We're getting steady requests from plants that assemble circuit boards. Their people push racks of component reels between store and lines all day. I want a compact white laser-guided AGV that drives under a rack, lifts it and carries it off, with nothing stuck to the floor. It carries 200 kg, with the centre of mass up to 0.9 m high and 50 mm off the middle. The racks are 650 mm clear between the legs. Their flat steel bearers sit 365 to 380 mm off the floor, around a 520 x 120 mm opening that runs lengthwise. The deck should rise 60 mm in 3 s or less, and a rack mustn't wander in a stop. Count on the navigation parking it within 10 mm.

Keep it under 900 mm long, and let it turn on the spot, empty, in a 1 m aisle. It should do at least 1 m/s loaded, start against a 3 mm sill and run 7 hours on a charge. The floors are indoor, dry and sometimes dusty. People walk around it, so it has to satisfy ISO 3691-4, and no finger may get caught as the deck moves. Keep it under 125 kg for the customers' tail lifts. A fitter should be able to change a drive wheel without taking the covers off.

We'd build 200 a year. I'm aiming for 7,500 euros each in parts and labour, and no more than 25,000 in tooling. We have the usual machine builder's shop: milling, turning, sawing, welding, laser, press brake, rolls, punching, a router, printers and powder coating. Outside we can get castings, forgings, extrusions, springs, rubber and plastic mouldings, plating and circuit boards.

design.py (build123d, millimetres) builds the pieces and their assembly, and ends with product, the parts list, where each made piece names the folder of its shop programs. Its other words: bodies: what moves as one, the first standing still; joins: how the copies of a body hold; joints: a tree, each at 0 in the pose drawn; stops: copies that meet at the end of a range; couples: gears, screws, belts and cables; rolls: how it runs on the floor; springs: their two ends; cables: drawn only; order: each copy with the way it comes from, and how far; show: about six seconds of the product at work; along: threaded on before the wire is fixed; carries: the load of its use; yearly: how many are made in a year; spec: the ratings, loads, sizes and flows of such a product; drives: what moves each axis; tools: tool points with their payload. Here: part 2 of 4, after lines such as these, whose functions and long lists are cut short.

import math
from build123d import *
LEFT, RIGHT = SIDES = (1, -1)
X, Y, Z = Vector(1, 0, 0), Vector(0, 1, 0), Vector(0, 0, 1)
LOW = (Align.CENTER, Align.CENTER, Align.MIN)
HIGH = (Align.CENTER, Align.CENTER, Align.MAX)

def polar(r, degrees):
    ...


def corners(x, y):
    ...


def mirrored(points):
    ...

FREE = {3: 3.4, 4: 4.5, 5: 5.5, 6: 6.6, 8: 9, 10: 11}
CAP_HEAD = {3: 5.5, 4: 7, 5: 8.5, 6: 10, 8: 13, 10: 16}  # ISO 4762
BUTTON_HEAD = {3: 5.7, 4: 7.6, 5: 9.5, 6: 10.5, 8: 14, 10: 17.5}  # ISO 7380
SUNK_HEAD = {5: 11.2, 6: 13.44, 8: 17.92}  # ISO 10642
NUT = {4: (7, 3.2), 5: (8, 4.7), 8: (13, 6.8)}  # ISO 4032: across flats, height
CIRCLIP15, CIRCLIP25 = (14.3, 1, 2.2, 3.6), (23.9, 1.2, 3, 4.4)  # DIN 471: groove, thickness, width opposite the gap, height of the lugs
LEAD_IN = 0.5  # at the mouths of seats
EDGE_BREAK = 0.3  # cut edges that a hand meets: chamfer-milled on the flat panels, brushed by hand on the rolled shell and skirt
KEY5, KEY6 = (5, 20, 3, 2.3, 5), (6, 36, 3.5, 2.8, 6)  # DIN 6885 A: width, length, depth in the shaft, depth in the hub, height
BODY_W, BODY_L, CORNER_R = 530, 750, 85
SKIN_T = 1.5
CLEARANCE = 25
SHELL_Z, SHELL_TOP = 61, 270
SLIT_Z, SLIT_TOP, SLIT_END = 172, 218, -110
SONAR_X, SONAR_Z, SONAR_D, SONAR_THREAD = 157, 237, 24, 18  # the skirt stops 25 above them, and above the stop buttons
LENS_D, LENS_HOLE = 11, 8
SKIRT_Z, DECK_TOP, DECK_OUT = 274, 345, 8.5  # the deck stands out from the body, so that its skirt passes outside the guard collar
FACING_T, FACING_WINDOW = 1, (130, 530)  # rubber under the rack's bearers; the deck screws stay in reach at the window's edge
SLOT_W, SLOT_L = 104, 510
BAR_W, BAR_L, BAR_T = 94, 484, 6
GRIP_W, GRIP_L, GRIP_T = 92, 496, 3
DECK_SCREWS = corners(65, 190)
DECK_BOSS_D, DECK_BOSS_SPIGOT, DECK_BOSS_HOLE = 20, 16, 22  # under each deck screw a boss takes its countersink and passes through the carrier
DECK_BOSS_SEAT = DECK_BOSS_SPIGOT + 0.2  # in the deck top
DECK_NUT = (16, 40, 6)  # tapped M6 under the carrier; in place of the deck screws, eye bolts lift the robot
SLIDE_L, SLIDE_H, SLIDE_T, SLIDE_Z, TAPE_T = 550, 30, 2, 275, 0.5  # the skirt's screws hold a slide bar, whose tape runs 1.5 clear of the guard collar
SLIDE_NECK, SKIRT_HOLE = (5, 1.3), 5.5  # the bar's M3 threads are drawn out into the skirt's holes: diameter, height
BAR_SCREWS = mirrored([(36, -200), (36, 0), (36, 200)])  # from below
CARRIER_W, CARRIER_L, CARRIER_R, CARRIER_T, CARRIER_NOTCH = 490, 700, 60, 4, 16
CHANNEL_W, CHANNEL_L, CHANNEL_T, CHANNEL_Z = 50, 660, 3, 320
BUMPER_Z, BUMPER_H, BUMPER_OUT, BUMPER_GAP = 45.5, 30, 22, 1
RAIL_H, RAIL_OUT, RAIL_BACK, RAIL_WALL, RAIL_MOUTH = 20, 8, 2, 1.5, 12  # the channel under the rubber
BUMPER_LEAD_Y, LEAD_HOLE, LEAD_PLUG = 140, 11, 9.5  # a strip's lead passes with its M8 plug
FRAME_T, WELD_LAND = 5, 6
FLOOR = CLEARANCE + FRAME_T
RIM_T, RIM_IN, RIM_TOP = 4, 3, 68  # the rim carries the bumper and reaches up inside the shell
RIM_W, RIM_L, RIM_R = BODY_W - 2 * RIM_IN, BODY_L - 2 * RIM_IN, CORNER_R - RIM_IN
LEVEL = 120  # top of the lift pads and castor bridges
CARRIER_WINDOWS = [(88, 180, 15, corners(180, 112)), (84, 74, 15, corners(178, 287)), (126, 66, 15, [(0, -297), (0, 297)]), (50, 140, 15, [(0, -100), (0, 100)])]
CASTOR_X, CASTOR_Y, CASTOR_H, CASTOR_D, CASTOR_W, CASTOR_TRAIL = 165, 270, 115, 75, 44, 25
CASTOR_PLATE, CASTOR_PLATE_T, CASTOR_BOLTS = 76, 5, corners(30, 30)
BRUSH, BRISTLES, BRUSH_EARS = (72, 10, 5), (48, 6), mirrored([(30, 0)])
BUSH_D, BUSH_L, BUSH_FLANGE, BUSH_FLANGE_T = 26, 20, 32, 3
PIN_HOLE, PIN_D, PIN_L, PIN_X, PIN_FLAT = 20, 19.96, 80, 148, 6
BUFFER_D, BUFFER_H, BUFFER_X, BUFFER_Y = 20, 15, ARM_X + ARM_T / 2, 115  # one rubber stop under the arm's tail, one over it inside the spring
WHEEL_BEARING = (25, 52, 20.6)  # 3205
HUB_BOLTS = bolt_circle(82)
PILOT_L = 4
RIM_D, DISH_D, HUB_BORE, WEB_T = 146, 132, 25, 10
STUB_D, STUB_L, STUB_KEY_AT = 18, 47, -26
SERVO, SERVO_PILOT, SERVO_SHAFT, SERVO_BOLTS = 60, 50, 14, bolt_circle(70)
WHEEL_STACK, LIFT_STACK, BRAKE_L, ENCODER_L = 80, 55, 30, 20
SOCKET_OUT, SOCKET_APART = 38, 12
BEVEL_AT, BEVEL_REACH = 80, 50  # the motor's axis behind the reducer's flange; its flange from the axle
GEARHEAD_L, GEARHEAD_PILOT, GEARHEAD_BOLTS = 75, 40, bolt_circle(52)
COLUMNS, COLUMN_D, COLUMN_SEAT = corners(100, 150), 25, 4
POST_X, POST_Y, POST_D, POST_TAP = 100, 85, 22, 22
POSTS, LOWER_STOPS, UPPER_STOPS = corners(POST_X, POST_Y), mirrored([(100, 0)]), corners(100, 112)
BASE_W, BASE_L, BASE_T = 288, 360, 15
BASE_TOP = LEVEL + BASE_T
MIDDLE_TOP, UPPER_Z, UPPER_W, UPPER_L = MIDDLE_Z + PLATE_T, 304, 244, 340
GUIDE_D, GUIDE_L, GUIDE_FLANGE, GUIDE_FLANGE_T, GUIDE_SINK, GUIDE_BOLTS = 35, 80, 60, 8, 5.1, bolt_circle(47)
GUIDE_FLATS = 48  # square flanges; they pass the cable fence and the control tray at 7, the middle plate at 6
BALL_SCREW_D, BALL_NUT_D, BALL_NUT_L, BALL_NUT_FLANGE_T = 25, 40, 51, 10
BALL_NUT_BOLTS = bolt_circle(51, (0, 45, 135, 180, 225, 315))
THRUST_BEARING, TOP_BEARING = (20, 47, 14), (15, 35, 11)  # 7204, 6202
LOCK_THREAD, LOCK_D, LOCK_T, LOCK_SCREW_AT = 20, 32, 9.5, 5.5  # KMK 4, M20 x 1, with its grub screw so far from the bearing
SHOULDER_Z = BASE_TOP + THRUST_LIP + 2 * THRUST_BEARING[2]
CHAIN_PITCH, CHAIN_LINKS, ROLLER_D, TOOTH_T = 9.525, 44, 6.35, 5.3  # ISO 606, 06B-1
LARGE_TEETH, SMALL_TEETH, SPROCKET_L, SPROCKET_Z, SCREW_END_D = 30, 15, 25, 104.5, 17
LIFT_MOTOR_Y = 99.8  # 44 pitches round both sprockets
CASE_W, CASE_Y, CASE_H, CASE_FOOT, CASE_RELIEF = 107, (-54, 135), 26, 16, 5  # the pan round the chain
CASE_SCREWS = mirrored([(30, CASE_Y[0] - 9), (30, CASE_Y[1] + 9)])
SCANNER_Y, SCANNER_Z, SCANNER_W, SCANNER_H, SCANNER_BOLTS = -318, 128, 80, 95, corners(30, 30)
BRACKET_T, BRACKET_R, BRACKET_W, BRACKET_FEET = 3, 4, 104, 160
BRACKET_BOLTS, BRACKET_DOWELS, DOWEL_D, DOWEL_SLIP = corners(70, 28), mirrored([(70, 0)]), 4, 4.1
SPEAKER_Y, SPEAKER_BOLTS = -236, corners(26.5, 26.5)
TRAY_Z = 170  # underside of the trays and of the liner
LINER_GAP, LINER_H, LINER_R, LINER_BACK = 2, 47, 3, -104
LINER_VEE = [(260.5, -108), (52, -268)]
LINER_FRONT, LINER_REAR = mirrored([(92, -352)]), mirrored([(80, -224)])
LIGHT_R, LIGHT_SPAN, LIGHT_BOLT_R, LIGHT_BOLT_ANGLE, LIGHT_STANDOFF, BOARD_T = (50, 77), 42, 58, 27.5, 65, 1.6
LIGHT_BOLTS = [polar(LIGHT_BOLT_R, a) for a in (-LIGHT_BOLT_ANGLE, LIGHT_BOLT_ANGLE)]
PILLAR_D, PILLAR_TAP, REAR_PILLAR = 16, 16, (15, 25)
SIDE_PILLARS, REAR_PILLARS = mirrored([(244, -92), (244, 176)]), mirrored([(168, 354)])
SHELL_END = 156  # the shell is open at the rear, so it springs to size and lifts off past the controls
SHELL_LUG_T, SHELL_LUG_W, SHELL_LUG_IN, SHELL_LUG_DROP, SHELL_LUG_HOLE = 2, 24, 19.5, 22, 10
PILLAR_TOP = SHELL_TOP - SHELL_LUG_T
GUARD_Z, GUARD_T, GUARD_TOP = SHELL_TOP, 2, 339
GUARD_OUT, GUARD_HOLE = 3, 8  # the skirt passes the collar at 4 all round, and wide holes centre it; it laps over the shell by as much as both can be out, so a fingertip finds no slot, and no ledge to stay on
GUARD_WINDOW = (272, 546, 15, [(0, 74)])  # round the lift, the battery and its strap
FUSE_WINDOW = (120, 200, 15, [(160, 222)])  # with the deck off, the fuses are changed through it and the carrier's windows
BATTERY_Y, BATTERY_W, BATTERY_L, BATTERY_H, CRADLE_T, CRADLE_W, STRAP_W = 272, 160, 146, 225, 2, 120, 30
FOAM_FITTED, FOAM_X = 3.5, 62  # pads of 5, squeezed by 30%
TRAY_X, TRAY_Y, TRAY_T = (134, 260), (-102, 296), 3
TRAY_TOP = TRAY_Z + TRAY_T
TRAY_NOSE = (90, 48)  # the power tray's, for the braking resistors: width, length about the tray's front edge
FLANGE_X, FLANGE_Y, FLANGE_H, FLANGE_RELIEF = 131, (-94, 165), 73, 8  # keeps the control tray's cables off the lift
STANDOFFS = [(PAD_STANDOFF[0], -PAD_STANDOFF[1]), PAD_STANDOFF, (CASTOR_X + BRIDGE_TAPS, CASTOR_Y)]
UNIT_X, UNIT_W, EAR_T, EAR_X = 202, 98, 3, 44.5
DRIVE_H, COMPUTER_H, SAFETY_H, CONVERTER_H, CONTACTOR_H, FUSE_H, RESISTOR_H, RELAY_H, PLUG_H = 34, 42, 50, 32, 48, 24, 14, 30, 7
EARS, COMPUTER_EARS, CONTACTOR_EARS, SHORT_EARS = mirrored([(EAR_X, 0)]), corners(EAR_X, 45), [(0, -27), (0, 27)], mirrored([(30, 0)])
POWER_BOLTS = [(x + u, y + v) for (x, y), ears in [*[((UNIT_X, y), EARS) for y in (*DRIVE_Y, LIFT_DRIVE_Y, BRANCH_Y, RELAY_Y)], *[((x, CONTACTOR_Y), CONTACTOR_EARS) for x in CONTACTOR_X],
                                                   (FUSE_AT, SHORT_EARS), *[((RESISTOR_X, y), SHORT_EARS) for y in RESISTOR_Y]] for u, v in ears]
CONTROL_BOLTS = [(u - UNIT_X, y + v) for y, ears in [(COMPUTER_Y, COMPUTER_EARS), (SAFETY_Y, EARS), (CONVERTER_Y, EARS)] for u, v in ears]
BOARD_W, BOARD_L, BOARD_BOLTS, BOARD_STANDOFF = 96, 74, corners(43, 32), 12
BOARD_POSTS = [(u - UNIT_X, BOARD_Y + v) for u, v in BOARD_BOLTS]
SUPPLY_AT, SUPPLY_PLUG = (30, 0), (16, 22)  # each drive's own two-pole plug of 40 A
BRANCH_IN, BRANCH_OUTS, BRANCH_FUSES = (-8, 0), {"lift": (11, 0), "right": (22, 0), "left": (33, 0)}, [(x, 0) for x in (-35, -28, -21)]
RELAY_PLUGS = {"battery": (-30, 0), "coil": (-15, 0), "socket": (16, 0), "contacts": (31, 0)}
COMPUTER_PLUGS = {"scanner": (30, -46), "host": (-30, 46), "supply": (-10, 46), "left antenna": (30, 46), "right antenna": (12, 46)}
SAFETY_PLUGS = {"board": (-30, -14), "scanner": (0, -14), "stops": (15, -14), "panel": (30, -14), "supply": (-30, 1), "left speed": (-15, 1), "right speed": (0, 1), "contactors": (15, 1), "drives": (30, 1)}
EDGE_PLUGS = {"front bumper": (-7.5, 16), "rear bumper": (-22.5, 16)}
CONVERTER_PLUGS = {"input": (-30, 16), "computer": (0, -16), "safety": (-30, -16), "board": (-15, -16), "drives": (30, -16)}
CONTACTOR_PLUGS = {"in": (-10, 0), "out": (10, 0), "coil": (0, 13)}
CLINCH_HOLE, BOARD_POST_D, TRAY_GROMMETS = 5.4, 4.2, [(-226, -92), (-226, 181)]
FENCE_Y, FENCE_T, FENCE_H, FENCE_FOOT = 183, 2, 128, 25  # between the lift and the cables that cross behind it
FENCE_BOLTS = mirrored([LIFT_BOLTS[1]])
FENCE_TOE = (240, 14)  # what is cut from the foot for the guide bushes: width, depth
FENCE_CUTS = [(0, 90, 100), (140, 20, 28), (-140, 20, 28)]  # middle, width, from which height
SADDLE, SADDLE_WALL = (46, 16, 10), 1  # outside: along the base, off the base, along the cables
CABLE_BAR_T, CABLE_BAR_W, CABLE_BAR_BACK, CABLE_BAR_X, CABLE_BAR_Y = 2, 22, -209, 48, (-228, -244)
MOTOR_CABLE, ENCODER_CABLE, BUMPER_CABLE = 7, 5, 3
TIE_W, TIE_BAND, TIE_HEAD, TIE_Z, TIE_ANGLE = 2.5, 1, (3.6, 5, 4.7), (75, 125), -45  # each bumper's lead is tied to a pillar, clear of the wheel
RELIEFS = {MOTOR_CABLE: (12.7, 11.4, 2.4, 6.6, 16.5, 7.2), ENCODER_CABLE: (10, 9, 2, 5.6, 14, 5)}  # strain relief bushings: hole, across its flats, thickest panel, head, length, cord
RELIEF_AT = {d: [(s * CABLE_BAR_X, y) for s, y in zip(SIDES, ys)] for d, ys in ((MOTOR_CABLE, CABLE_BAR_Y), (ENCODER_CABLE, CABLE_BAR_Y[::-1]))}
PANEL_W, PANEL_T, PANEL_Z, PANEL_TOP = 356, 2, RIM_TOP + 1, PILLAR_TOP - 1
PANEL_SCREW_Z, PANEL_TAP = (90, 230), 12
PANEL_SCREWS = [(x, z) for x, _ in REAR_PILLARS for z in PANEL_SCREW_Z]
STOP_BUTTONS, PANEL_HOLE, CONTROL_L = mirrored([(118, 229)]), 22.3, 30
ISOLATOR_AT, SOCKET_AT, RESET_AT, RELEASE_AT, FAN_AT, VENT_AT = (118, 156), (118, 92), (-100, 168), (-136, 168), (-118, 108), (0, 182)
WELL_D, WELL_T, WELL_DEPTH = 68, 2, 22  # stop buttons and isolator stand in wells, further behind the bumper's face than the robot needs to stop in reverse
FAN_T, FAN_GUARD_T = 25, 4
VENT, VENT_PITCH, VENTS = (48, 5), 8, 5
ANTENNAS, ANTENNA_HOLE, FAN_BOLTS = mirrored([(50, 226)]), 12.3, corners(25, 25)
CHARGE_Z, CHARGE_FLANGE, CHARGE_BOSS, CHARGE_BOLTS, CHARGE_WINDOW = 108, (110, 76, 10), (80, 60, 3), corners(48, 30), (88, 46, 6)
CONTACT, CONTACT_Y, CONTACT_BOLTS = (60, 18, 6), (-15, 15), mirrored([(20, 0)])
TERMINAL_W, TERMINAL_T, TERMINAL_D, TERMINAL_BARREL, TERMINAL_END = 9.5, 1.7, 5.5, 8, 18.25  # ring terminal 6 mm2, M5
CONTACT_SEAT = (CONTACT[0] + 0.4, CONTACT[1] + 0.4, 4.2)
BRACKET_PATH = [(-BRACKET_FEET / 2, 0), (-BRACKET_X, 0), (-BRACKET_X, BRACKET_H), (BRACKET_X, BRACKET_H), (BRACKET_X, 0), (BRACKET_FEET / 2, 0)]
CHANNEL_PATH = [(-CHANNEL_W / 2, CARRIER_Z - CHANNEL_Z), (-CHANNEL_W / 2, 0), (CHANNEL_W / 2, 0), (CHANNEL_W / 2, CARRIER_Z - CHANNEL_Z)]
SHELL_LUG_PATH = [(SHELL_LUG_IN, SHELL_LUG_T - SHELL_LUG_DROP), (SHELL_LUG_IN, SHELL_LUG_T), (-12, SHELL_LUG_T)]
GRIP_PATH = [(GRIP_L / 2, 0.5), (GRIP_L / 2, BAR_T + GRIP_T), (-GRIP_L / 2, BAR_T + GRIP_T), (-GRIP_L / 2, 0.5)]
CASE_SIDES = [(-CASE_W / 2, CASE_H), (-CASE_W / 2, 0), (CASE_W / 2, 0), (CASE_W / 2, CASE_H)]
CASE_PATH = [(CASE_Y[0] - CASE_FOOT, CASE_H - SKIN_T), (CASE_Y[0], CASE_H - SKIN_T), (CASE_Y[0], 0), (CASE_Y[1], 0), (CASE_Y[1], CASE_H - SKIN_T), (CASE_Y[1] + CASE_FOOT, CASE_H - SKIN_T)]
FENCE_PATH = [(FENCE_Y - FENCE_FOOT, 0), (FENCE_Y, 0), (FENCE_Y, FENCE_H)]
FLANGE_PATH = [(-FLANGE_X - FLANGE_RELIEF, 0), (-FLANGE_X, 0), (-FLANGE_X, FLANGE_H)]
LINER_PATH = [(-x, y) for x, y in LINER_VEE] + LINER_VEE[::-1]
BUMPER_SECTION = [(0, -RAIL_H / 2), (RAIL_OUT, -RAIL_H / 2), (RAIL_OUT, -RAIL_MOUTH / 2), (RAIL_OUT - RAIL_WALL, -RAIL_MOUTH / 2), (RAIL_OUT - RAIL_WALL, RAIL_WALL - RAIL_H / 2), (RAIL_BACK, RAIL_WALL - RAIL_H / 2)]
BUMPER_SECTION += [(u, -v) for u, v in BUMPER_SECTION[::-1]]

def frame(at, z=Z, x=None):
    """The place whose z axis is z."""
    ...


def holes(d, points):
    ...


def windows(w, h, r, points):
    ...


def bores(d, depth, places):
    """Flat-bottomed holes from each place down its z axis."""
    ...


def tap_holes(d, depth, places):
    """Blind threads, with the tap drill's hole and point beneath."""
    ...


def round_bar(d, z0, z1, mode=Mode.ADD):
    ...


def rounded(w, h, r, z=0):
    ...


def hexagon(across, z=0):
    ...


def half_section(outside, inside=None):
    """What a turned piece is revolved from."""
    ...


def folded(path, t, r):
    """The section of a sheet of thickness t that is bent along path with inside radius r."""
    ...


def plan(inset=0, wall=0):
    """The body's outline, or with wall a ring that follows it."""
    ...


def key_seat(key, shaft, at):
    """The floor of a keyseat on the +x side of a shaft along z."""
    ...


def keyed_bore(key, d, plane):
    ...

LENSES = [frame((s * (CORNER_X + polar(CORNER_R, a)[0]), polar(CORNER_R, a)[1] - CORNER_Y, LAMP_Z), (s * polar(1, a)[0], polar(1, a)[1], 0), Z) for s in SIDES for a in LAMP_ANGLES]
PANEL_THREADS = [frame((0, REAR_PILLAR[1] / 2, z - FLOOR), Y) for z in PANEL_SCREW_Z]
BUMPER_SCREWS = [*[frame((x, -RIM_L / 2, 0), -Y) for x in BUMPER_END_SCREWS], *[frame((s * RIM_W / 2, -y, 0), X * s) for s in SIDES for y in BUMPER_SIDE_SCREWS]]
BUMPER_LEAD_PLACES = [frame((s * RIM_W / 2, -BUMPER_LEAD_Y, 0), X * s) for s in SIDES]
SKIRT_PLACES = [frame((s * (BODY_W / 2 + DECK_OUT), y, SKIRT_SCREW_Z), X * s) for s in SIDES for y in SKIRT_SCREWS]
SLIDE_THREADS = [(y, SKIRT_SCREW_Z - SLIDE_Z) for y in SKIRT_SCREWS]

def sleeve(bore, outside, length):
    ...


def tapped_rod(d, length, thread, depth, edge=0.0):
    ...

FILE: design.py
def make_chain_case():
    """A folded pan with x along the robot; it hangs under the lift base by two feet."""
    with BuildPart() as case:
        extrude(folded(CASE_PATH, SKIN_T, SKIN_T), CASE_W / 2 - CASE_RELIEF, both=True)
        extrude(Pos(sum(CASE_Y) / 2, 0) * Rot(0, 0, 90) * folded(CASE_SIDES, SKIN_T, SKIN_T), (CASE_Y[1] - CASE_Y[0]) / 2 - CASE_RELIEF, both=True)
        bores(FREE[4], SKIN_T, [(y, x, CASE_H) for x, y in CASE_SCREWS])
    return case.part


# ---- Deck

def make_carrier_plate():
    with BuildPart() as carrier:
        with BuildSketch():
            RectangleRounded(CARRIER_W, CARRIER_L, CARRIER_R)
            for opening in CARRIER_WINDOWS:
                windows(*opening)
            holes(20, POSTS)  # the post screws go in here
            holes(FREE[4], BAR_SCREWS)
            holes(DECK_BOSS_HOLE, DECK_SCREWS)
            holes(CARRIER_NOTCH, SIDE_PILLARS + REAR_PILLARS)  # a key reaches the guard's screws, to centre it on the carrier
        extrude(amount=CARRIER_T)
    return carrier.part


def make_deck_nut():
    with BuildPart() as nut:
        with BuildSketch():
            RectangleRounded(*DECK_NUT[:2], 3)
            holes(6, [(0, 0)])
        extrude(amount=DECK_NUT[2])
    return nut.part


def make_carrier_channel():
    with BuildPart() as channel:
        extrude(folded(CHANNEL_PATH, CHANNEL_T, CHANNEL_T), CHANNEL_L / 2, both=True)
        bores(FREE[10], CHANNEL_T, [(0, s * POST_Y, CHANNEL_T) for s in SIDES])
    return channel.part


def make_deck_top():
    with BuildPart() as top:
        with BuildSketch():
            add(plan(-DECK_OUT))
            windows(SLOT_W, SLOT_L, 2, [(0, 0)])
        extrude(amount=SKIN_T)
        chamfer(top.edges().group_by(Axis.Z)[-1], EDGE_BREAK)
        bores(DECK_BOSS_SEAT, SKIN_T, [(x, y, SKIN_T) for x, y in DECK_SCREWS])
    return top.part


def make_deck_facing():
    """Glued on once the deck is painted; it keeps a light rack from sliding when the brakes close."""
    with BuildPart() as facing:
        with BuildSketch():
            add(plan(0))
            windows(*FACING_WINDOW, 2, [(0, 0)])
            holes(DECK_BOSS_HOLE, DECK_SCREWS)
        extrude(amount=FACING_T)
    return facing.part


def make_deck_boss():
    """Welded into the deck top and ground flush, so that its screw's head lies level with the deck."""
    with BuildPart() as boss:
        round_bar(DECK_BOSS_D, 0, CARRIER_T)
        chamfer(boss.edges().sort_by(Axis.Z)[0], LEAD_IN)
        round_bar(DECK_BOSS_SPIGOT, 0, CARRIER_T + SKIN_T)
        with Locations((0, 0, CARRIER_T + SKIN_T)):
            CounterSinkHole(FREE[6] / 2, SUNK_HEAD[6] / 2, counter_sink_angle=90)
    return boss.part


def make_deck_skirt():
    with BuildPart() as skirt:
        extrude(plan(-DECK_OUT, SKIN_T), DECK_TOP - SKIN_T - SKIRT_Z)
        chamfer(skirt.edges().group_by(Axis.Z)[0], EDGE_BREAK)  # the top edge stays square for its weld
        bores(SKIRT_HOLE, SKIN_T, [Pos(0, 0, -SKIRT_Z) * at for at in SKIRT_PLACES])
    return skirt.part


def make_slide_bar():
    """Keeps the skirt's long edge straight. Its lower edge stays below the collar's top at full lift."""
    with BuildPart() as bar:
        Box(SLIDE_L, SLIDE_H, SLIDE_T, align=(Align.CENTER, Align.MIN, Align.MIN))
        with BuildSketch(Plane.XY.offset(SLIDE_T)):
            with Locations(*SLIDE_THREADS):
                Circle(SLIDE_NECK[0] / 2)
        extrude(amount=SLIDE_NECK[1])
        with Locations(*SLIDE_THREADS):
            Hole(3 / 2)
    return bar.part


def make_grip_bar():
    with BuildPart() as bar:
        with BuildSketch():
            RectangleRounded(BAR_W, BAR_L, 2)
            holes(4, BAR_SCREWS)
        extrude(amount=BAR_T)
    return bar.part


def make_grip_pad():
    with BuildPart() as pad:
        extrude(folded(GRIP_PATH, GRIP_T, GRIP_T), GRIP_W / 2, both=True)
    return pad.part


# ---- Shell, liner, guard and bumper

def make_shell():
    with BuildPart() as shell:
        extrude(plan(0, SKIN_T), SHELL_TOP - SHELL_Z)
        with Locations((0, SLIT_END, SLIT_Z - SHELL_Z)):  # scanner slit
            Box(BODY_L, BODY_L, SLIT_TOP - SLIT_Z, align=(Align.CENTER, Align.MAX, Align.MIN), mode=Mode.SUBTRACT)
        with Locations((0, BODY_L / 2)):  # opening for the rear panel
            Box(2 * SHELL_END, CORNER_R, SHELL_TOP, align=LOW, mode=Mode.SUBTRACT)
        cut_faces = shell.faces().filter_by(lambda face: face.area < SKIN_T * face.outer_wire().length / 2)  # those no wider than the sheet is thick
        chamfer(cut_faces.edges().filter_by(lambda edge: edge.length > 2 * SKIN_T), EDGE_BREAK)
        bores(SONAR_THREAD + 0.5, SKIN_T, [frame((s * SONAR_X, -BODY_L / 2, SONAR_Z - SHELL_Z), -Y) for s in SIDES])
        bores(LENS_HOLE, 4 * SKIN_T, [Pos(0, 0, -SHELL_Z) * at * Pos(0, 0, SKIN_T) for at in LENSES])
    return shell.part


def make_rear_panel():
    """Stays on the frame with all the controls and their wiring when the shell comes off."""
    with BuildPart() as panel:
        with BuildSketch():
            with Locations((0, PANEL_Z)):
                RectangleRounded(PANEL_W, PANEL_TOP - PANEL_Z, 3, align=(Align.CENTER, Align.MIN))
            holes(WELL_D, [*STOP_BUTTONS, ISOLATOR_AT])
            holes(PANEL_HOLE, [RESET_AT, RELEASE_AT, SOCKET_AT])
            holes(ANTENNA_HOLE, ANTENNAS)
            holes(FREE[5], PANEL_SCREWS)
            holes(FREE[4], [(FAN_AT[0] + u, FAN_AT[1] + v) for u, v in FAN_BOLTS] + [(u, CHARGE_Z + v) for u, v in CHARGE_BOLTS])
            windows(*CHARGE_WINDOW, [(0, CHARGE_Z)])
            with Locations(FAN_AT, VENT_AT):
                with GridLocations(0, VENT_PITCH, 1, VENTS):
                    SlotOverall(*VENT, mode=Mode.SUBTRACT)
        extrude(amount=PANEL_T)
    return panel.part


def make_control_well():
    """A cup behind the rear panel; its origin lies on its floor, where the control bears."""
    with BuildPart() as well:
        round_bar(WELL_D + 2 * WELL_T, -WELL_T, WELL_DEPTH - PANEL_T)
        round_bar(WELL_D, 0, WELL_DEPTH, Mode.SUBTRACT)
        round_bar(PANEL_HOLE, -WELL_T, 0, Mode.SUBTRACT)
    return well.part


def make_shell_lug():
    with BuildPart() as lug:
        extrude(folded(SHELL_LUG_PATH, SHELL_LUG_T, SHELL_LUG_T), SHELL_LUG_W / 2, both=True)
        bores(SHELL_LUG_HOLE, SHELL_LUG_T, [(0, 0, SHELL_LUG_T)])  # takes up 2 each way of the rolled shell's tolerance
    return lug.part


def liner_outline():
    """All that lies ahead of the liner's wall, with a land for its weld."""
    (x0, y0), (x1, y1) = LINER_VEE
    land = WELD_LAND + SKIN_T
    with BuildSketch() as outline:
        add(plan(SKIN_T + LINER_GAP))
        Polygon((x1 - 3, y1 + land), (x0 - land, LINER_BACK), (BODY_W, LINER_BACK), (BODY_W, BODY_L), (-BODY_W, BODY_L), (-BODY_W, LINER_BACK), (land - x0, LINER_BACK), (3 - x1, y1 + land), align=None, mode=Mode.SUBTRACT)
    return outline.sketch


def make_liner_floor():
    with BuildPart() as floor:
        with BuildSketch():
            add(liner_outline())
            with Locations(*[(x, y - 15) for x, y in LINER_REAR]):
                SlotCenterToCenter(30, 24, rotation=90)
            windows(SCANNER_W + 3, SCANNER_W + 3, 6, [(0, SCANNER_Y)])
            holes(FREE[6], LINER_FRONT + LINER_REAR)
        extrude(amount=SKIN_T)
    return floor.part


def make_liner_wall():
    with BuildPart() as wall:
        extrude(folded(LINER_PATH, SKIN_T, LINER_R), LINER_H / 2, both=True)
    return wall.part


def make_liner_roof():
    with BuildPart() as roof:
        with BuildSketch():
            add(liner_outline())
            holes(72, [(0, SCANNER_Y)])
            holes(14, LINER_FRONT)  # the floor's screws go in here
        extrude(amount=SKIN_T)
    return roof.part


def make_guard_cover():
    """Lies on the shell's lugs and laps over its edge; its cut outline gives the collar its size."""
    with BuildPart() as cover:
        with BuildSketch():
            add(plan(-GUARD_OUT))
            windows(*GUARD_WINDOW)
            windows(*FUSE_WINDOW)
            holes(GUARD_HOLE, SIDE_PILLARS + REAR_PILLARS)
        extrude(amount=GUARD_T)
    return cover.part


def make_guard_collar():
    with BuildPart() as collar:
        extrude(plan(-GUARD_OUT, GUARD_T), GUARD_TOP - GUARD_Z - GUARD_T)
    return collar.part


def bumper_path():
    """Half of the rim's outline, round the nose."""
    with BuildLine() as path:
        FilletPolyline((RIM_W / 2, -BUMPER_GAP / 2), (RIM_W / 2, -RIM_L / 2), (-RIM_W / 2, -RIM_L / 2), (-RIM_W / 2, -BUMPER_GAP / 2), radius=RIM_R)
    return path.wire()


BUMPER_START = Plane((RIM_W / 2, -BUMPER_GAP / 2, 0), x_dir=X, z_dir=-Y)


def make_bumper_channel():
    path = bumper_path()
    with BuildPart() as channel:
        with BuildSketch(BUMPER_START):
            Polygon(*BUMPER_SECTION, align=None)
        sweep(path=path)
        bores(FREE[4], RAIL_BACK, [at * Pos(0, 0, RAIL_BACK) for at in BUMPER_SCREWS])
        bores(LEAD_HOLE, RAIL_BACK, [at * Pos(0, 0, RAIL_BACK) for at in BUMPER_LEAD_PLACES])
    return channel.part


# ---- Brackets, trays and boards

def make_lower_pillar():
    return tapped_rod(PILLAR_D, TRAY_Z - FLOOR, 6, PILLAR_TAP)


def make_upper_pillar():
    return tapped_rod(PILLAR_D, PILLAR_TOP - TRAY_TOP, 6, PILLAR_TAP)


def make_rear_pillar():
    with BuildPart() as pillar:
        Box(*REAR_PILLAR, PILLAR_TOP - FLOOR, align=LOW)
        tap_holes(6, PILLAR_TAP, [frame((0, 0, PILLAR_TOP - FLOOR)), frame((0, 0, 0), -Z)])
        tap_holes(5, PANEL_TAP, PANEL_THREADS)
    return pillar.part


def make_scanner_bracket():
    with BuildPart() as bracket:
        extrude(folded(BRACKET_PATH, BRACKET_T, BRACKET_R), SCANNER_W / 2, both=True)
        bores(FREE[4], BRACKET_T, [(x, y, SCANNER_Z - FLOOR) for x, y in SCANNER_BOLTS] + [(x, y, BRACKET_T) for x, y in BRACKET_BOLTS])
        bores(DOWEL_SLIP, BRACKET_T, [(x, y, BRACKET_T) for x, y in BRACKET_DOWELS])
    return bracket.part


def tray_outline(side, inner, bolts, nose=None):
    with BuildSketch() as outline:
        with Locations((side * (inner + TRAY_X[1]) / 2, sum(TRAY_Y) / 2)):
            RectangleRounded(TRAY_X[1] - inner, TRAY_Y[1] - TRAY_Y[0], 8)
        if nose:
            with Locations((side * (inner + nose[0] / 2), TRAY_Y[0])):
                RectangleRounded(*nose, 8)
        holes(FREE[5], [(side * x, y) for x, y in STANDOFFS])
        holes(FREE[6], [(side * x, y) for x, y in SIDE_PILLARS[:2]])
        holes(CLINCH_HOLE, bolts)
    return outline.sketch


def make_power_tray():
    with BuildPart() as tray:
        extrude(tray_outline(LEFT, TRAY_X[0], POWER_BOLTS, TRAY_NOSE), TRAY_T)
    return tray.part


def make_control_tray():
    with BuildPart() as tray:
        extrude(tray_outline(RIGHT, FLANGE_X + FLANGE_RELIEF, CONTROL_BOLTS), TRAY_T)
        extrude(Pos(0, sum(FLANGE_Y) / 2) * folded(FLANGE_PATH, TRAY_T, TRAY_T), (FLANGE_Y[1] - FLANGE_Y[0]) / 2, both=True)
        bores(BOARD_POST_D, TRAY_T, [(x, y, TRAY_T) for x, y in BOARD_POSTS])
        bores(LEAD_HOLE, TRAY_T, [(x, y, TRAY_T) for x, y in TRAY_GROMMETS])
    return tray.part


def make_cable_fence():
    """An angle with x along the robot; the lift's two rear screws hold it."""
    with BuildPart() as fence:
        extrude(folded(FENCE_PATH, FENCE_T, FENCE_T), BASE_W / 2, both=True)
        with Locations(FENCE_PATH[0]):
            Box(2 * FENCE_TOE[1], FENCE_TOE[0], FENCE_T, align=LOW, mode=Mode.SUBTRACT)
        for middle, width, height in FENCE_CUTS:
            with Locations((FENCE_Y, middle, height)):
                Box(2 * FENCE_T, width, FENCE_H, align=LOW, mode=Mode.SUBTRACT)
        bores(FREE[8], FENCE_T, [(y, x, FENCE_T) for x, y in FENCE_BOLTS])
    return fence.part


def relief_hole(d):
    """The hole of a strain relief bushing, with its two flats."""
    hole, flats = RELIEFS[d][:2]
    with BuildSketch() as sketch:
        Circle(hole / 2)
        Rectangle(hole, flats, mode=Mode.INTERSECT)
    return sketch.sketch


def make_cable_bar():
    """Grips the rockers' cables above their loops; each is laid in from the side."""
    (x, y), end = LINER_REAR[0], CABLE_BAR_Y[1] - CABLE_BAR_W / 2
    with BuildPart() as bar:
        with BuildSketch() as outline:
            with Locations((0, CABLE_BAR_BACK)):
                SlotCenterToCenter(2 * x, CABLE_BAR_W)
            with Locations(*mirrored([(x, (y + CABLE_BAR_BACK) / 2)])):
                SlotCenterToCenter(CABLE_BAR_BACK - y, CABLE_BAR_W, rotation=90)
            with Locations(*mirrored([(CABLE_BAR_X, end)])):
                RectangleRounded(CABLE_BAR_W, CABLE_BAR_BACK - end, 3, align=(Align.CENTER, Align.MIN))
            holes(FREE[6], LINER_REAR)
            for d, places in RELIEF_AT.items():
                with Locations(*places):
                    add(relief_hole(d), mode=Mode.SUBTRACT)
                with Locations(*[(u - math.copysign(CABLE_BAR_W / 2, u), v) for u, v in places]):
                    Rectangle(CABLE_BAR_W, d + 0.5, mode=Mode.SUBTRACT)
            fillet(outline.vertices().filter_by(lambda v: abs(v.X) < CABLE_BAR_X - 4 and end + 4 < v.Y < CABLE_BAR_BACK), 1)
        extrude(amount=CABLE_BAR_T)
    return bar.part


def make_charging_block():
    with BuildPart() as block:
        extrude(rounded(*CHARGE_FLANGE[:2], 6), -CHARGE_FLANGE[2])
        extrude(rounded(*CHARGE_BOSS[:2], 6), CHARGE_BOSS[2])
        for y in CONTACT_Y:
            extrude(Pos(0, y) * rounded(*CONTACT_SEAT), CHARGE_BOSS[2], mode=Mode.SUBTRACT)
        bores(FREE[5], CHARGE_FLANGE[2], [(x, y) for x, _ in CONTACT_BOLTS for y in CONTACT_Y])
        bores(4, CHARGE_FLANGE[2], CHARGE_BOLTS)
    return block.part


def make_charging_contact():
    with BuildPart() as contact:
        with BuildSketch():
            RectangleRounded(*CONTACT[:2], 4)
            holes(5, CONTACT_BOLTS)
        extrude(amount=CONTACT[2])
    return contact.part


def make_motion_board():
    with BuildPart() as board:
        with BuildSketch():
            RectangleRounded(BOARD_W, BOARD_L, 3)
            holes(3.2, BOARD_BOLTS)
        extrude(amount=BOARD_T)
    return board.part

def make_light_board():
    """A sector about the centre of the body's corner."""
    with BuildPart() as board:
        with BuildSketch():
            Circle(LIGHT_R[1])
            Circle(LIGHT_R[0], mode=Mode.SUBTRACT)
            Polygon((0, 0), polar(BODY_W, -LIGHT_SPAN), polar(BODY_W, LIGHT_SPAN), align=None, mode=Mode.INTERSECT)
            holes(4.3, LIGHT_BOLTS)
        extrude(amount=BOARD_T)
    return board.part


# ---- Bought: fasteners and bearings

def shank(d, top, length):
    tip = min(0.12 * d, 0.6)
    return [(d - 2 * tip, -length), (d, tip - length), (d, top)]


def socket_screw(outline, d, top, depth):
    with BuildPart() as screw:
        revolve(half_section(outline), Axis.Z)
        extrude(hexagon(0.62 * d, top), -depth, mode=Mode.SUBTRACT)
    return screw.part


def cap_screw(d, length):
    head = CAP_HEAD[d]
    return socket_screw(shank(d, 0, length) + [(head, 0), (head, 0.9 * d), (head - 0.2 * d, d)], d, d, 0.55 * d)


def button_screw(d, length):
    head = BUTTON_HEAD[d]
    return socket_screw(shank(d, 0, length) + [(head, 0), (head, 0.08 * d), (0.9 * head, 0.22 * d), (0.8 * d, 0.55 * d)], d, 0.55 * d, 0.33 * d)


def sunk_screw(d, length):
    return socket_screw(shank(d, (d - SUNK_HEAD[d]) / 2, length) + [(SUNK_HEAD[d], 0)], d, 0, 0.4 * d)


def make_wheel_bolt():
    with BuildPart() as bolt:
        revolve(half_section(shank(8, 0, 2 * WEB_T) + [(18, 0), (18, 1.2), (12.9, 2.3)]), Axis.Z)
        extrude(hexagon(NUT[8][0]), 8.1)
    return bolt.part


def hex_nut(thread, across, height, flange=0):
    with BuildPart() as nut:
        extrude(hexagon(across), height)
        if flange:
            revolve(half_section([(flange, 0), (flange, 1.2), (across, 3)]), Axis.Z)
        round_bar(thread, 0, height, Mode.SUBTRACT)
    return nut.part


def turned(outside, inside=None):
    with BuildPart() as piece:
        revolve(half_section(outside, inside), Axis.Z)
    return piece.part


def grommet(hole, bore, z0, z1, lip=2):
    flange = hole + 2 * lip
    return turned([(flange, z0 - 1.5), (flange, z0), (hole, z0), (hole, z1), (flange, z1), (flange, z1 + 1.5)], [(bore, z0 - 1.5), (bore, z1 + 1.5)])


def make_clinch_nut():
    return turned([(CLINCH_HOLE, -0.9), (CLINCH_HOLE, 0), (7.9, 0), (7.9, 2)], [(4, -0.9), (4, 2)])


def make_lock_nut():
    with BuildPart() as nut:
        revolve(half_section([(26, 0), (LOCK_D, 1.7), (LOCK_D, LOCK_T)], [(LOCK_THREAD, 0), (LOCK_THREAD, LOCK_T)]), Axis.Z)
        with PolarLocations(LOCK_D / 2, 4, 45):
            Box(4, 4, LOCK_T, align=LOW, mode=Mode.SUBTRACT)
        extrude(frame((LOCK_D / 2, 0, LOCK_SCREW_AT), X) * hexagon(2), -3, mode=Mode.SUBTRACT)  # the grub screw's socket
    return nut.part


def make_tray_standoff():
    with BuildPart() as standoff:
        extrude(hexagon(8), TRAY_Z - LEVEL)
        round_bar(5, -8, 0)
        bores(5, 10, [(0, 0, TRAY_Z - LEVEL)])
    return standoff.part


def make_light_standoff():
    with BuildPart() as standoff:
        extrude(hexagon(7), LIGHT_STANDOFF)
        bores(4, 10, [frame((0, 0, LIGHT_STANDOFF)), frame((0, 0, 0), -Z)])
    return standoff.part


def parallel_key(key):
    with BuildPart() as piece:
        with BuildSketch():
            SlotOverall(key[1], key[0])
        extrude(amount=key[4])
    return piece.part


def circlip(groove, t, back, lug):
    r = groove / 2
    eyes = [polar(r + 0.55 * lug, s * 18 - 90) for s in SIDES]
    with BuildPart() as clip:
        with BuildSketch():
            with Locations((0, 0.2 * back)):
                Circle(r + 0.8 * back)
            with Locations(*eyes):
                Circle(0.55 * lug)
            holes(groove, [(0, 0)])
            holes(0.45 * lug, eyes)
            Rectangle(0.2 * groove, groove, align=(Align.CENTER, Align.MAX), mode=Mode.SUBTRACT)
        extrude(amount=t)
    return clip.part


def inner_ring(bearing):
    bore, outside, width = bearing
    return sleeve(bore, bore + 0.32 * (outside - bore), width)


def outer_ring(bearing):
    bore, outside, width = bearing
    return sleeve(bore + 0.32 * (outside - bore) + 0.6, outside, width)


def make_pivot_bush():
    return turned([(BUSH_D - 1, BUSH_FLANGE_T - BUSH_L), (BUSH_D + 0.045, BUSH_FLANGE_T - BUSH_L + 1), (BUSH_D + 0.045, 0), (BUSH_FLANGE, 0), (BUSH_FLANGE, BUSH_FLANGE_T)], [(PIN_HOLE, BUSH_FLANGE_T - BUSH_L), (PIN_HOLE, BUSH_FLANGE_T)])


def make_rocker_stop():
    return turned([(5, -FRAME_T), (5, 0), (BUFFER_D, 0), (BUFFER_D, BUFFER_H)])


# ---- Bought: castors, servos, reducers and the lift's drive

def make_castor_plate():
    under = CASTOR_H - CASTOR_PLATE_T
    with BuildPart() as plate:
        extrude(rounded(CASTOR_PLATE, CASTOR_PLATE, 8, under), CASTOR_PLATE_T)
        round_bar(56, under - 7, under)  # upper race
        round_bar(24, under - 16, under)  # king pin
        bores(FREE[8], CASTOR_PLATE_T, [(x, y, CASTOR_H) for x, y in CASTOR_BOLTS])
    return plate.part


def make_castor_fork():
    top = CASTOR_H - CASTOR_PLATE_T - 7.05
    with BuildPart() as fork:
        revolve(half_section([(30, CASTOR_D + 5), (56, top - 12), (56, top)]), Axis.Z)
        with BuildSketch(Plane.YZ):
            Polygon((-14, CASTOR_D + 8), (CASTOR_TRAIL - 13, CASTOR_D / 2), (CASTOR_TRAIL + 13, CASTOR_D / 2), (26, top - 8), (-14, top - 8), align=None)
            with Locations((CASTOR_TRAIL, CASTOR_D / 2)):
                Circle(14)
                Circle(6.03, mode=Mode.SUBTRACT)
        extrude(amount=4.5, both=True)
        bores(24.06, 9.5, [(0, 0, top)])
    return fork.part


def make_castor_wheels():
    half = [(12, 4.7), (26, 4.7), (28, 6), (CASTOR_D - 4, 6), (CASTOR_D, 8), (CASTOR_D, CASTOR_W / 2 - 2), (CASTOR_D - 4, CASTOR_W / 2), (56, CASTOR_W / 2), (52, CASTOR_W / 2 - 3), (20, CASTOR_W / 2 - 3), (18, CASTOR_W / 2)]
    return turned([(d, -z) for d, z in half[::-1]] + half)


def make_track_brush():
    """Hangs under the base plate by its two ears, with its bristles on the floor."""
    with BuildPart() as brush:
        extrude(rounded(*BRUSH[:2], 3), -BRUSH[2])
        with Locations((0, 0, -BRUSH[2])):
            Box(*BRISTLES, CLEARANCE - BRUSH[2], align=HIGH)
        bores(FREE[4], BRUSH[2], BRUSH_EARS)
    return brush.part


def servo_section(z):
    with BuildSketch(Plane.XY.offset(z)) as sketch:
        Rectangle(SERVO, SERVO)
        windows(21, 21, 4, corners(SERVO / 2, SERVO / 2))
    return sketch.sketch


def servo_socket(side, z):
    with Locations((SERVO / 2, side * SOCKET_APART, z)):
        Box(2 * (SOCKET_OUT - SERVO / 2), 14, 16, align=(Align.MIN, Align.CENTER, Align.CENTER))


def servo_stator(stack):
    with BuildPart() as stator:
        extrude(servo_section(0), -stack)
        extrude(rounded(SERVO, SERVO, 4), -8)
        round_bar(SERVO_PILOT - 0.04, 0, 3)
        servo_socket(1, 16 - stack)  # phases and brake
        bores(FREE[5], 8, SERVO_BOLTS)
        round_bar(17.06, -stack, 3, Mode.SUBTRACT)
        round_bar(31, -stack, -12, Mode.SUBTRACT)
    return stator.part


def servo_rotor(stack):
    with BuildPart() as rotor:
        revolve(half_section([(10, -stack - BRAKE_L - 12), (10, 2 - stack), (30, 2 - stack), (30, -12.2), (17, -12.2), (17, 3), (SERVO_SHAFT - 0.02, 3), (SERVO_SHAFT - 0.02, 29.5), (SERVO_SHAFT - 1, 30)]), Axis.Z)
        extrude(key_seat(KEY5, SERVO_SHAFT, 17), KEY5[0])
    return rotor.part


def make_servo_brake():
    with BuildPart() as brake:
        extrude(servo_section(0), -BRAKE_L)
        round_bar(10.06, -BRAKE_L, 0, Mode.SUBTRACT)
    return brake.part


def make_servo_encoder():
    with BuildPart() as encoder:
        extrude(servo_section(0), -ENCODER_L)
        servo_socket(-1, -ENCODER_L / 2)
        bores(11, 13, [(0, 0, 0)])
    return encoder.part


def reducer_input(length):
    """The keyed sleeve on the servo's shaft; its origin is the servo's."""
    with BuildPart() as sun:
        round_bar(22, 4, 4 + length)
        round_bar(30, 10, 22)  # its bearing
        extrude(keyed_bore(KEY5, SERVO_SHAFT, Plane.XY), 31, mode=Mode.SUBTRACT)
    return sun.part


def make_wheel_reducer():
    motor = frame((0, -BEVEL_REACH, -BEVEL_AT), -Y)
    with BuildPart() as case:
        extrude(rounded(72, 72, 8), -10)
        round_bar(WHEEL_BEARING[1] - 0.04, 0, PILOT_L)
        round_bar(SERVO, -BEVEL_AT - SERVO / 2, 0)
        with Locations((0, -BEVEL_REACH / 2, -BEVEL_AT)):
            Box(SERVO, BEVEL_REACH, SERVO)
        bores(6, 10, HUB_BOLTS)
        bores(40, PILOT_L, [(0, 0, PILOT_L)])
        bores(30.06, BEVEL_AT - 11.5, [(0, 0, 0)])
        bores(SERVO_PILOT, 3.8, [motor])
        round_bar(48.2, 11 - BEVEL_AT, 30.1 - BEVEL_AT, Mode.SUBTRACT)
        bores(22.06, 56.2, [motor])
        bores(30.2, 12.2, [motor * Pos(0, 0, -9.9)])
        bores(5, 14, [motor * Pos(p) for p in SERVO_BOLTS])
    return case.part


def make_wheel_reducer_output():
    with BuildPart() as output:
        round_bar(30, 30 - BEVEL_AT, 0)
        round_bar(48, 11.1 - BEVEL_AT, 30 - BEVEL_AT)  # planet carrier
        extrude(keyed_bore(KEY6, STUB_D, Plane.XY), PILOT_L - STUB_L - 1, mode=Mode.SUBTRACT)
    return output.part


def make_lift_reducer():
    with BuildPart() as case:
        round_bar(SERVO, 0, GEARHEAD_L)
        round_bar(GEARHEAD_PILOT, -3, 0)
        extrude(rounded(SERVO, SERVO, 4, GEARHEAD_L), -24)
        round_bar(17.06, -3, 20, Mode.SUBTRACT)
        round_bar(36.4, 19.9, 38.2, Mode.SUBTRACT)
        bores(22.06, GEARHEAD_L - 38, [(0, 0, GEARHEAD_L)])
        bores(30.2, 12.2, [(0, 0, GEARHEAD_L - 9.9)])
        bores(SERVO_PILOT, 3.8, [(0, 0, GEARHEAD_L)])
        bores(5, 14, [(x, y, GEARHEAD_L) for x, y in SERVO_BOLTS])
        bores(5, 10, [frame((x, y, 0), -Z) for x, y in GEARHEAD_BOLTS])
    return case.part


def sprocket_seat(d, z):
    """The keyseat and end thread of a shaft that carries a sprocket whose lower face is at z."""
    extrude(key_seat(KEY5, d, z + SPROCKET_L / 2), KEY5[0], mode=Mode.SUBTRACT)
    bores(5, 13, [frame((0, 0, z + 0.5), -Z)])


def make_lift_reducer_output():
    z = SPROCKET_Z - BASE_TOP - FRAME_T
    with BuildPart() as output:
        revolve(half_section([(SERVO_SHAFT - 1, z + 0.5), (SERVO_SHAFT - 0.02, z + 1), (SERVO_SHAFT - 0.02, z + SPROCKET_L), (17, z + SPROCKET_L), (17, 20), (36, 20), (36, 38)]), Axis.Z)
        sprocket_seat(SERVO_SHAFT, z)
    return output.part


def make_ball_screw():
    z, top, journal = SPROCKET_Z - SHOULDER_Z, UPPER_Z - SHOULDER_Z, TOP_BEARING[0]
    groove = top + TOP_BEARING[2]
    with BuildPart() as screw:
        revolve(half_section([(SCREW_END_D - 1, z + 0.5), (SCREW_END_D - 0.02, z + 1), (SCREW_END_D - 0.02, z + SPROCKET_L), (LOCK_THREAD, z + SPROCKET_L), (LOCK_THREAD, 0), (BALL_SCREW_D, 0), (BALL_SCREW_D, top - 2.5), (20, top),
                              (journal, top), (journal, groove), (CIRCLIP15[0], groove), (CIRCLIP15[0], groove + 1.1), (journal, groove + 1.1), (journal, groove + 3.5), (journal - 1, groove + 4)]), Axis.Z)
        sprocket_seat(SCREW_END_D, z)
    return screw.part


def make_ball_nut():
    with BuildPart() as nut:
        round_bar(62, -BALL_NUT_FLANGE_T, 0)
        Box(62, 48, BALL_NUT_FLANGE_T, align=HIGH, mode=Mode.INTERSECT)
        round_bar(BALL_NUT_D - 0.02, 0, BALL_NUT_L - BALL_NUT_FLANGE_T)
        bores(FREE[6], BALL_NUT_FLANGE_T, BALL_NUT_BOLTS)
        round_bar(BALL_SCREW_D + 0.4, -BALL_NUT_L, BALL_NUT_L, Mode.SUBTRACT)
    return nut.part


def make_guide_bush():
    with BuildPart() as bush:
        round_bar(GUIDE_FLANGE, 0, GUIDE_FLANGE_T)
        Box(GUIDE_FLATS, GUIDE_FLATS, GUIDE_FLANGE_T, align=LOW, mode=Mode.INTERSECT)
        round_bar(GUIDE_D - 0.02, GUIDE_FLANGE_T - GUIDE_L, 0)
        round_bar(COLUMN_D + 0.04, -GUIDE_L, GUIDE_L, Mode.SUBTRACT)
        bores(FREE[5], GUIDE_FLANGE_T, [(x, y, GUIDE_FLANGE_T) for x, y in GUIDE_BOLTS])
        bores(9, GUIDE_SINK, [(x, y, GUIDE_FLANGE_T) for x, y in GUIDE_BOLTS])
    return bush.part


def pitch_radius(teeth):
    return CHAIN_PITCH / 2 / math.sin(math.pi / teeth)


def chain_pins():
    """The chain's pins, clockwise round the large sprocket at the origin and the small one on +x."""
    large, small, centre = pitch_radius(LARGE_TEETH), pitch_radius(SMALL_TEETH), Vector(LIFT_MOTOR_Y, 0)
    lean = math.degrees(math.asin((large - small) / LIFT_MOTOR_Y))
    run, wrap = LIFT_MOTOR_Y * math.cos(math.radians(lean)) / CHAIN_PITCH, SMALL_TEETH * (0.5 - lean / 180)
    pins = []
    for k in range(CHAIN_LINKS):
        if k < run:
            pins.append(Vector(polar(large, 90 - lean)) + Vector(polar(k * CHAIN_PITCH, -lean)))
        elif k < run + wrap:
            pins.append(centre + Vector(polar(small, 90 - lean - (k - run) * 360 / SMALL_TEETH)))
        elif k < 2 * run + wrap:
            pins.append(centre + Vector(polar(small, lean - 90)) - Vector(polar((k - run - wrap) * CHAIN_PITCH, lean)))
        else:
            pins.append(Vector(polar(large, 90 - lean + (CHAIN_LINKS - k) * 360 / LARGE_TEETH)))
    return pins


def make_chain():
    pins = chain_pins()
    links = [Location((p + q) / 2, math.degrees(math.atan2(q.Y - p.Y, q.X - p.X))) for p, q in zip(pins, pins[1:] + pins[:1])]
    with BuildPart() as chain:
        for some, inside, thick in ((links[::2], 2.86, 1.3), (links[1::2], 4.3, 1.05)):
            with BuildSketch(Plane.XY.offset(inside), Plane.XY.offset(-inside - thick)):
                with Locations(*some):
                    SlotCenterToCenter(CHAIN_PITCH, 8.2)
            extrude(amount=thick)
        with Locations(*pins):
            Cylinder(ROLLER_D / 2, 9)
    return chain.part


def sprocket(teeth, bore, hub, pin):
    """Its hub points up, and a gap between two teeth lies toward pin."""
    r, seat = pitch_radius(teeth), ROLLER_D / 2 + 0.06
    with BuildSketch() as gap:
        Circle(seat)
        Polygon((-1.6, -2.8), (5, -5.2), (5, 5.2), (-1.6, 2.8), align=None)
    with BuildPart() as wheel:
        with BuildSketch():
            Circle(r + 2)
            with PolarLocations(r, teeth, math.degrees(math.atan2(pin.Y, pin.X))):
                add(gap.sketch, mode=Mode.SUBTRACT)
        extrude(amount=TOOTH_T)
        round_bar(hub, 0, SPROCKET_L)
        extrude(keyed_bore(KEY5, bore, Plane.XY), SPROCKET_L, mode=Mode.SUBTRACT)
    return wheel.part


def make_large_sprocket():
    return sprocket(LARGE_TEETH, SCREW_END_D, 36, chain_pins()[-1])


def make_small_sprocket():
    return sprocket(SMALL_TEETH, SERVO_SHAFT, 34, chain_pins()[13] - Vector(LIFT_MOTOR_Y, 0))


# ---- Bought: sensors, controls and electronics

def make_bumper_strip():
    path, lip = bumper_path(), RAIL_OUT - RAIL_WALL
    with BuildPart() as strip:
        with BuildSketch(BUMPER_START) as section:
            with Locations((RIM_IN + BUMPER_OUT, 0)):
                Rectangle(RIM_IN + BUMPER_OUT - 0.3, BUMPER_H, align=(Align.MAX, Align.CENTER))
            fillet(section.vertices().group_by(Axis.X)[-1], 11)
            Rectangle(2 * RAIL_OUT, RAIL_H, mode=Mode.SUBTRACT)
            with Locations((lip, 0)):  # its foot hooks behind the channel's lips
                Rectangle(RAIL_OUT, RAIL_MOUTH - 0.4, align=(Align.MIN, Align.CENTER))
                Rectangle(2, RAIL_MOUTH + 2, align=(Align.MAX, Align.CENTER))
            windows(10, 18, 4.5, [(17, 0)])  # switching chamber
        sweep(path=path)
    return strip.part


def make_scanner():
    with BuildPart() as scanner:
        extrude(rounded(SCANNER_W, SCANNER_W, 6), 52)
        revolve(half_section([(56, 52), (64, 84), (68, 84), (68, SCANNER_H - 2), (64, SCANNER_H)]), Axis.Z)
        bores(4, 10, [frame((x, y, 0), -Z) for x, y in SCANNER_BOLTS])
    return scanner.part


def make_speaker():
    with BuildPart() as speaker:
        extrude(rounded(66, 66, 6), 2)
        revolve(half_section([(60, 2), (36, 19), (45, 19), (45, 33)]), Axis.Z)
        revolve(half_section([(55, 0), (20, 13)]), Axis.Z, mode=Mode.SUBTRACT)
        bores(3.6, 2, [(x, y, 2) for x, y in SPEAKER_BOLTS])
    return speaker.part


def make_fan_frame():
    with BuildPart() as fan:
        for z in (0, FAN_T - 4):
            extrude(rounded(60, 60, 4, z), 4)
        round_bar(60, 0, FAN_T)
        round_bar(57, 0, FAN_T, Mode.SUBTRACT)
        Box(58, 4, 3, align=LOW)
        round_bar(31, 0, 3)
        round_bar(8, 0, 20)
        with Locations(*FAN_BOLTS):
            Cylinder(4.5, FAN_T, align=LOW)
        bores(4.3, FAN_T, [(x, y, FAN_T) for x, y in FAN_BOLTS])
    return fan.part


def make_fan_rotor():
    with BuildPart() as rotor:
        round_bar(31, 3.2, 23)
        with PolarLocations(20.5, 7):
            with Locations((0, 0, 13)):
                Box(12, 1.2, 17, rotation=(40, 0, 0))
        round_bar(8.06, 0, 20.2, Mode.SUBTRACT)
    return rotor.part


def make_fan_guard():
    with BuildPart() as guard:
        with BuildSketch():
            RectangleRounded(60, 60, 4)
            for d in (57, 43, 29):
                Circle(d / 2, mode=Mode.SUBTRACT)
                Circle(d / 2 - 5)
            for angle in (45, 135):
                Rectangle(58, 2, rotation=angle)
            holes(4.3, FAN_BOLTS)
        extrude(amount=FAN_GUARD_T)
    return guard.part


def make_strap_pad():
    with BuildPart() as pad:
        Box(STRAP_W, STRAP_W, FOAM_FITTED, align=HIGH)
    return pad.part


def make_slide_tape():
    with BuildPart() as tape:
        Box(SLIDE_L, SLIDE_H, TAPE_T, align=(Align.CENTER, Align.MIN, Align.MAX))
    return tape.part


def make_cable_tie():
    """Drawn tight round a pillar at the origin and a lead on its +x side."""
    r, lead = PILLAR_D / 2, BUMPER_CABLE / 2
    lean = math.degrees(math.acos((r - lead) / (r + lead)))
    with BuildPart() as tie:
        for band, mode in ((TIE_BAND, Mode.ADD), (0, Mode.SUBTRACT)):
            (x0, y0), (x1, y1) = polar(r + band, lean), polar(lead + band, lean)
            with BuildSketch():
                with BuildLine():
                    ThreePointArc((x0, y0), (-r - band, 0), (x0, -y0))
                    Line((x0, -y0), (r + lead + x1, -y1))
                    ThreePointArc((r + lead + x1, -y1), (r + 2 * lead + band, 0), (r + lead + x1, y1))
                    Line((r + lead + x1, y1), (x0, y0))
                make_face()
            extrude(amount=TIE_W / 2, both=True, mode=mode)
        with Locations(Rot(0, 0, -90) * Pos(r + TIE_HEAD[0] / 2, 0)):
            Box(*TIE_HEAD)
    return tie.part


def make_wire_saddle():
    """Its base lies on z = 0, and the cables run along y."""
    long, high, wide = SADDLE
    with BuildPart() as saddle:
        with BuildSketch(Plane.XZ):
            with Locations((0, high / 2)):
                RectangleRounded(long, high, 2)
            windows(long - 2 * SADDLE_WALL, high - 2 * SADDLE_WALL, 1, [(0, high / 2)])
            with Locations((0, high)):  # the cables are pushed in between its fingers
                Rectangle(1, 4 * SADDLE_WALL, mode=Mode.SUBTRACT)
        extrude(amount=wide / 2, both=True)
    return saddle.part


def strain_relief(d):
    hole, flats, panel, head, length, cord = RELIEFS[d]
    tail, corner = length - head, cord / 2 - 0.01
    with BuildPart() as bushing:
        round_bar(hole - 0.2, -panel - 0.1, 0)
        with Locations((0, 0, -tail)):
            Cone(hole / 2 - 0.9, hole / 2 + 0.5, tail - panel - 0.1, align=LOW)  # snaps behind the panel
        Box(2 * hole, flats - 0.2, 2 * length, mode=Mode.INTERSECT)
        with BuildSketch():
            Circle((hole + 3) / 2)
            Rectangle(hole + 3, flats + 2.4, mode=Mode.INTERSECT)
        extrude(amount=head)
        fillet(bushing.faces().sort_by(Axis.Z)[-1].edges(), 0.8)
        extrude(rounded(cord, cord, corner, -tail), length, mode=Mode.SUBTRACT)
        for y, z in ((0.5, -tail), (-0.5, -0.35 * tail), (0.5, 0.4 * head)):  # the ridges between these grip the cord
            extrude(Pos(0, y) * rounded(cord, cord, corner, z), 0.4 * tail, mode=Mode.SUBTRACT)
        Box(2 * hole, 0.3, tail, align=HIGH, mode=Mode.SUBTRACT)  # split between the halves
        Box(hole + 3, 0.3, head, align=(Align.MAX, Align.CENTER, Align.MIN), mode=Mode.SUBTRACT)
    return bushing.part


def make_ring_terminal():
    with BuildPart() as terminal:
        with BuildSketch():
            Circle(TERMINAL_W / 2)
            with Locations((TERMINAL_W / 4, 0)):
                Rectangle(TERMINAL_W / 2 + 0.2, TERMINAL_W)
            holes(5.3, [(0, 0)])
        extrude(amount=TERMINAL_T)
        barrel = Plane.YZ.offset(TERMINAL_END - TERMINAL_BARREL)
        with BuildSketch(Plane.YZ.offset(TERMINAL_W / 2)):
            with Locations((0, TERMINAL_T / 2)):
                RectangleRounded(TERMINAL_W, TERMINAL_T, 0.2 * TERMINAL_T)
        with BuildSketch(barrel):
            with Locations((0, TERMINAL_D / 2)):
                RectangleRounded(TERMINAL_D, TERMINAL_D, TERMINAL_D / 2 - 0.02)
        loft()
        for d, mode in ((TERMINAL_D, Mode.ADD), (3.8, Mode.SUBTRACT)):
            with BuildSketch(barrel):
                with Locations((0, TERMINAL_D / 2)):
                    Circle(d / 2)
            extrude(amount=TERMINAL_BARREL, mode=mode)
    return terminal.part


BARREL = [(20.8, -13), (22, -12), (20.8, -12), (20.8, -10), (22, -10), (22, 0)]  # M22 x 1.5, with a barb for the contact block


def make_stop_collar():
    return turned(BARREL + [(29.5, 0), (29.5, 10), (27.5, 11)], [(0, -13), (0, 5), (18.1, 5), (18.1, 11)])


def make_stop_head():
    with BuildPart() as head:
        round_bar(40, 20, 39)
        fillet(head.edges().group_by(Axis.Z)[-1], 9)
        round_bar(18, 10, 20)
    return head.part


def make_release_switch():
    """With its key drawn."""
    with BuildPart() as switch:
        revolve(half_section([(22, -CONTROL_L), (22, 0), (28, 0), (28, 4), (24, 7), (16, 7), (16, 8)]), Axis.Z)
        extrude(rounded(2, 9, 0.5, 8), -6, mode=Mode.SUBTRACT)
    return switch.part


def make_charging_socket():
    with BuildPart() as socket:
        revolve(half_section([(22, -CONTROL_L), (22, 0), (28, 0), (28, 4), (20, 4), (20, 10)]), Axis.Z)
        bores(3, 12, [(s * 4.5, 0, 10) for s in SIDES])
        bores(2, 8, [(0, 9.5, 10)])  # keyway
    return socket.part


def contact_block(w, h):
    """The contacts that clip onto a 22 mm control behind its nut."""
    with BuildPart() as block:
        extrude(rounded(29.5, 29.5, 2, -13), -6)
        extrude(rounded(w, h, 2, -19), -28)
        revolve(half_section([(24, -13), (24, -10.2)], [(22.1, -13), (22.1, -11.9), (21, -11.9), (22, -10.2)]), Axis.Z)
        Box(10, 30, 13, align=HIGH, mode=Mode.SUBTRACT)  # leaves two springy claws
    return block.part


def make_isolator_knob():
    with BuildPart() as knob:
        revolve(half_section(BARREL), Axis.Z)
        extrude(rounded(48, 48, 5), 4)
        round_bar(36, 4, 12)
        extrude(rounded(10, 40, 4, 12), 18)
    return knob.part


def keyed_plugs(points, z, size=(13, 13)):
    """Keyed plugs in their sockets."""
    with BuildSketch(Plane.XY.offset(z)) as sketch:
        with Locations(*points):
            RectangleRounded(*size, 2)
            with Locations((0, size[1] / 2)):
                Rectangle(3, 2)
    return sketch.sketch


def electronic_unit(length, height, ears, plugs, fins=()):
    with BuildPart() as unit:
        extrude(rounded(UNIT_W, length, 3), EAR_T)
        extrude(rounded(UNIT_W - 20, length - 2, 3), height)
        extrude(keyed_plugs(plugs, height), PLUG_H)
        if fins:
            with Locations(*[(0, y, height) for y in fins]):
                Box(UNIT_W - 20, 4, 6, align=HIGH, mode=Mode.SUBTRACT)
        bores(FREE[4], EAR_T, [(x, y, EAR_T) for x, y in ears])
    return unit.part


def servo_drive(length, plugs, fins=()):
    with BuildPart() as drive:
        add(electronic_unit(length, DRIVE_H, EARS, list(plugs.values()), fins))
        extrude(keyed_plugs([SUPPLY_AT], DRIVE_H, SUPPLY_PLUG), PLUG_H)
    return drive.part


def make_branch_fuse_block():
    with BuildPart() as block:
        add(electronic_unit(26, FUSE_H, EARS, [BRANCH_IN]))
        extrude(keyed_plugs(list(BRANCH_OUTS.values()), FUSE_H, (10, 13)), PLUG_H)
        with Locations(*[(x, y, FUSE_H) for x, y in BRANCH_FUSES]):
            Box(5, 19, PLUG_H, align=LOW)
    return block.part


def make_braking_resistor():
    with BuildPart() as resistor:
        extrude(rounded(70, 16, 3), EAR_T)
        extrude(rounded(50, 16, 3), RESISTOR_H)
        extrude(keyed_plugs([(0, 0)], RESISTOR_H), PLUG_H)
        bores(FREE[4], EAR_T, [(x, y, EAR_T) for x, y in SHORT_EARS])
    return resistor.part


def make_charge_relay():
    return electronic_unit(26, RELAY_H, EARS, list(RELAY_PLUGS.values()))


def make_computer():
    return electronic_unit(120, COMPUTER_H, COMPUTER_EARS, list(COMPUTER_PLUGS.values()), range(-28, 29, 8))


def make_safety_controller():
    with BuildPart() as controller:
        add(electronic_unit(46, SAFETY_H, EARS, list(SAFETY_PLUGS.values())))
        with Locations(*[(x, y, SAFETY_H) for x, y in EDGE_PLUGS.values()]):
            Cylinder(LEAD_PLUG / 2, PLUG_H, align=LOW)
    return controller.part


def make_converter():
    return electronic_unit(60, CONVERTER_H, EARS, list(CONVERTER_PLUGS.values()), (0,))


def make_contactor():
    with BuildPart() as contactor:
        extrude(rounded(16, 66, 6), EAR_T)
        round_bar(42, 0, CONTACTOR_H)
        with Locations(*[(x, y, CONTACTOR_H) for x, y in CONTACTOR_PLUGS.values()]):
            Box(9, 9, PLUG_H, align=LOW)
        bores(FREE[4], EAR_T, [(x, y, EAR_T) for x, y in CONTACTOR_EARS])
    return contactor.part
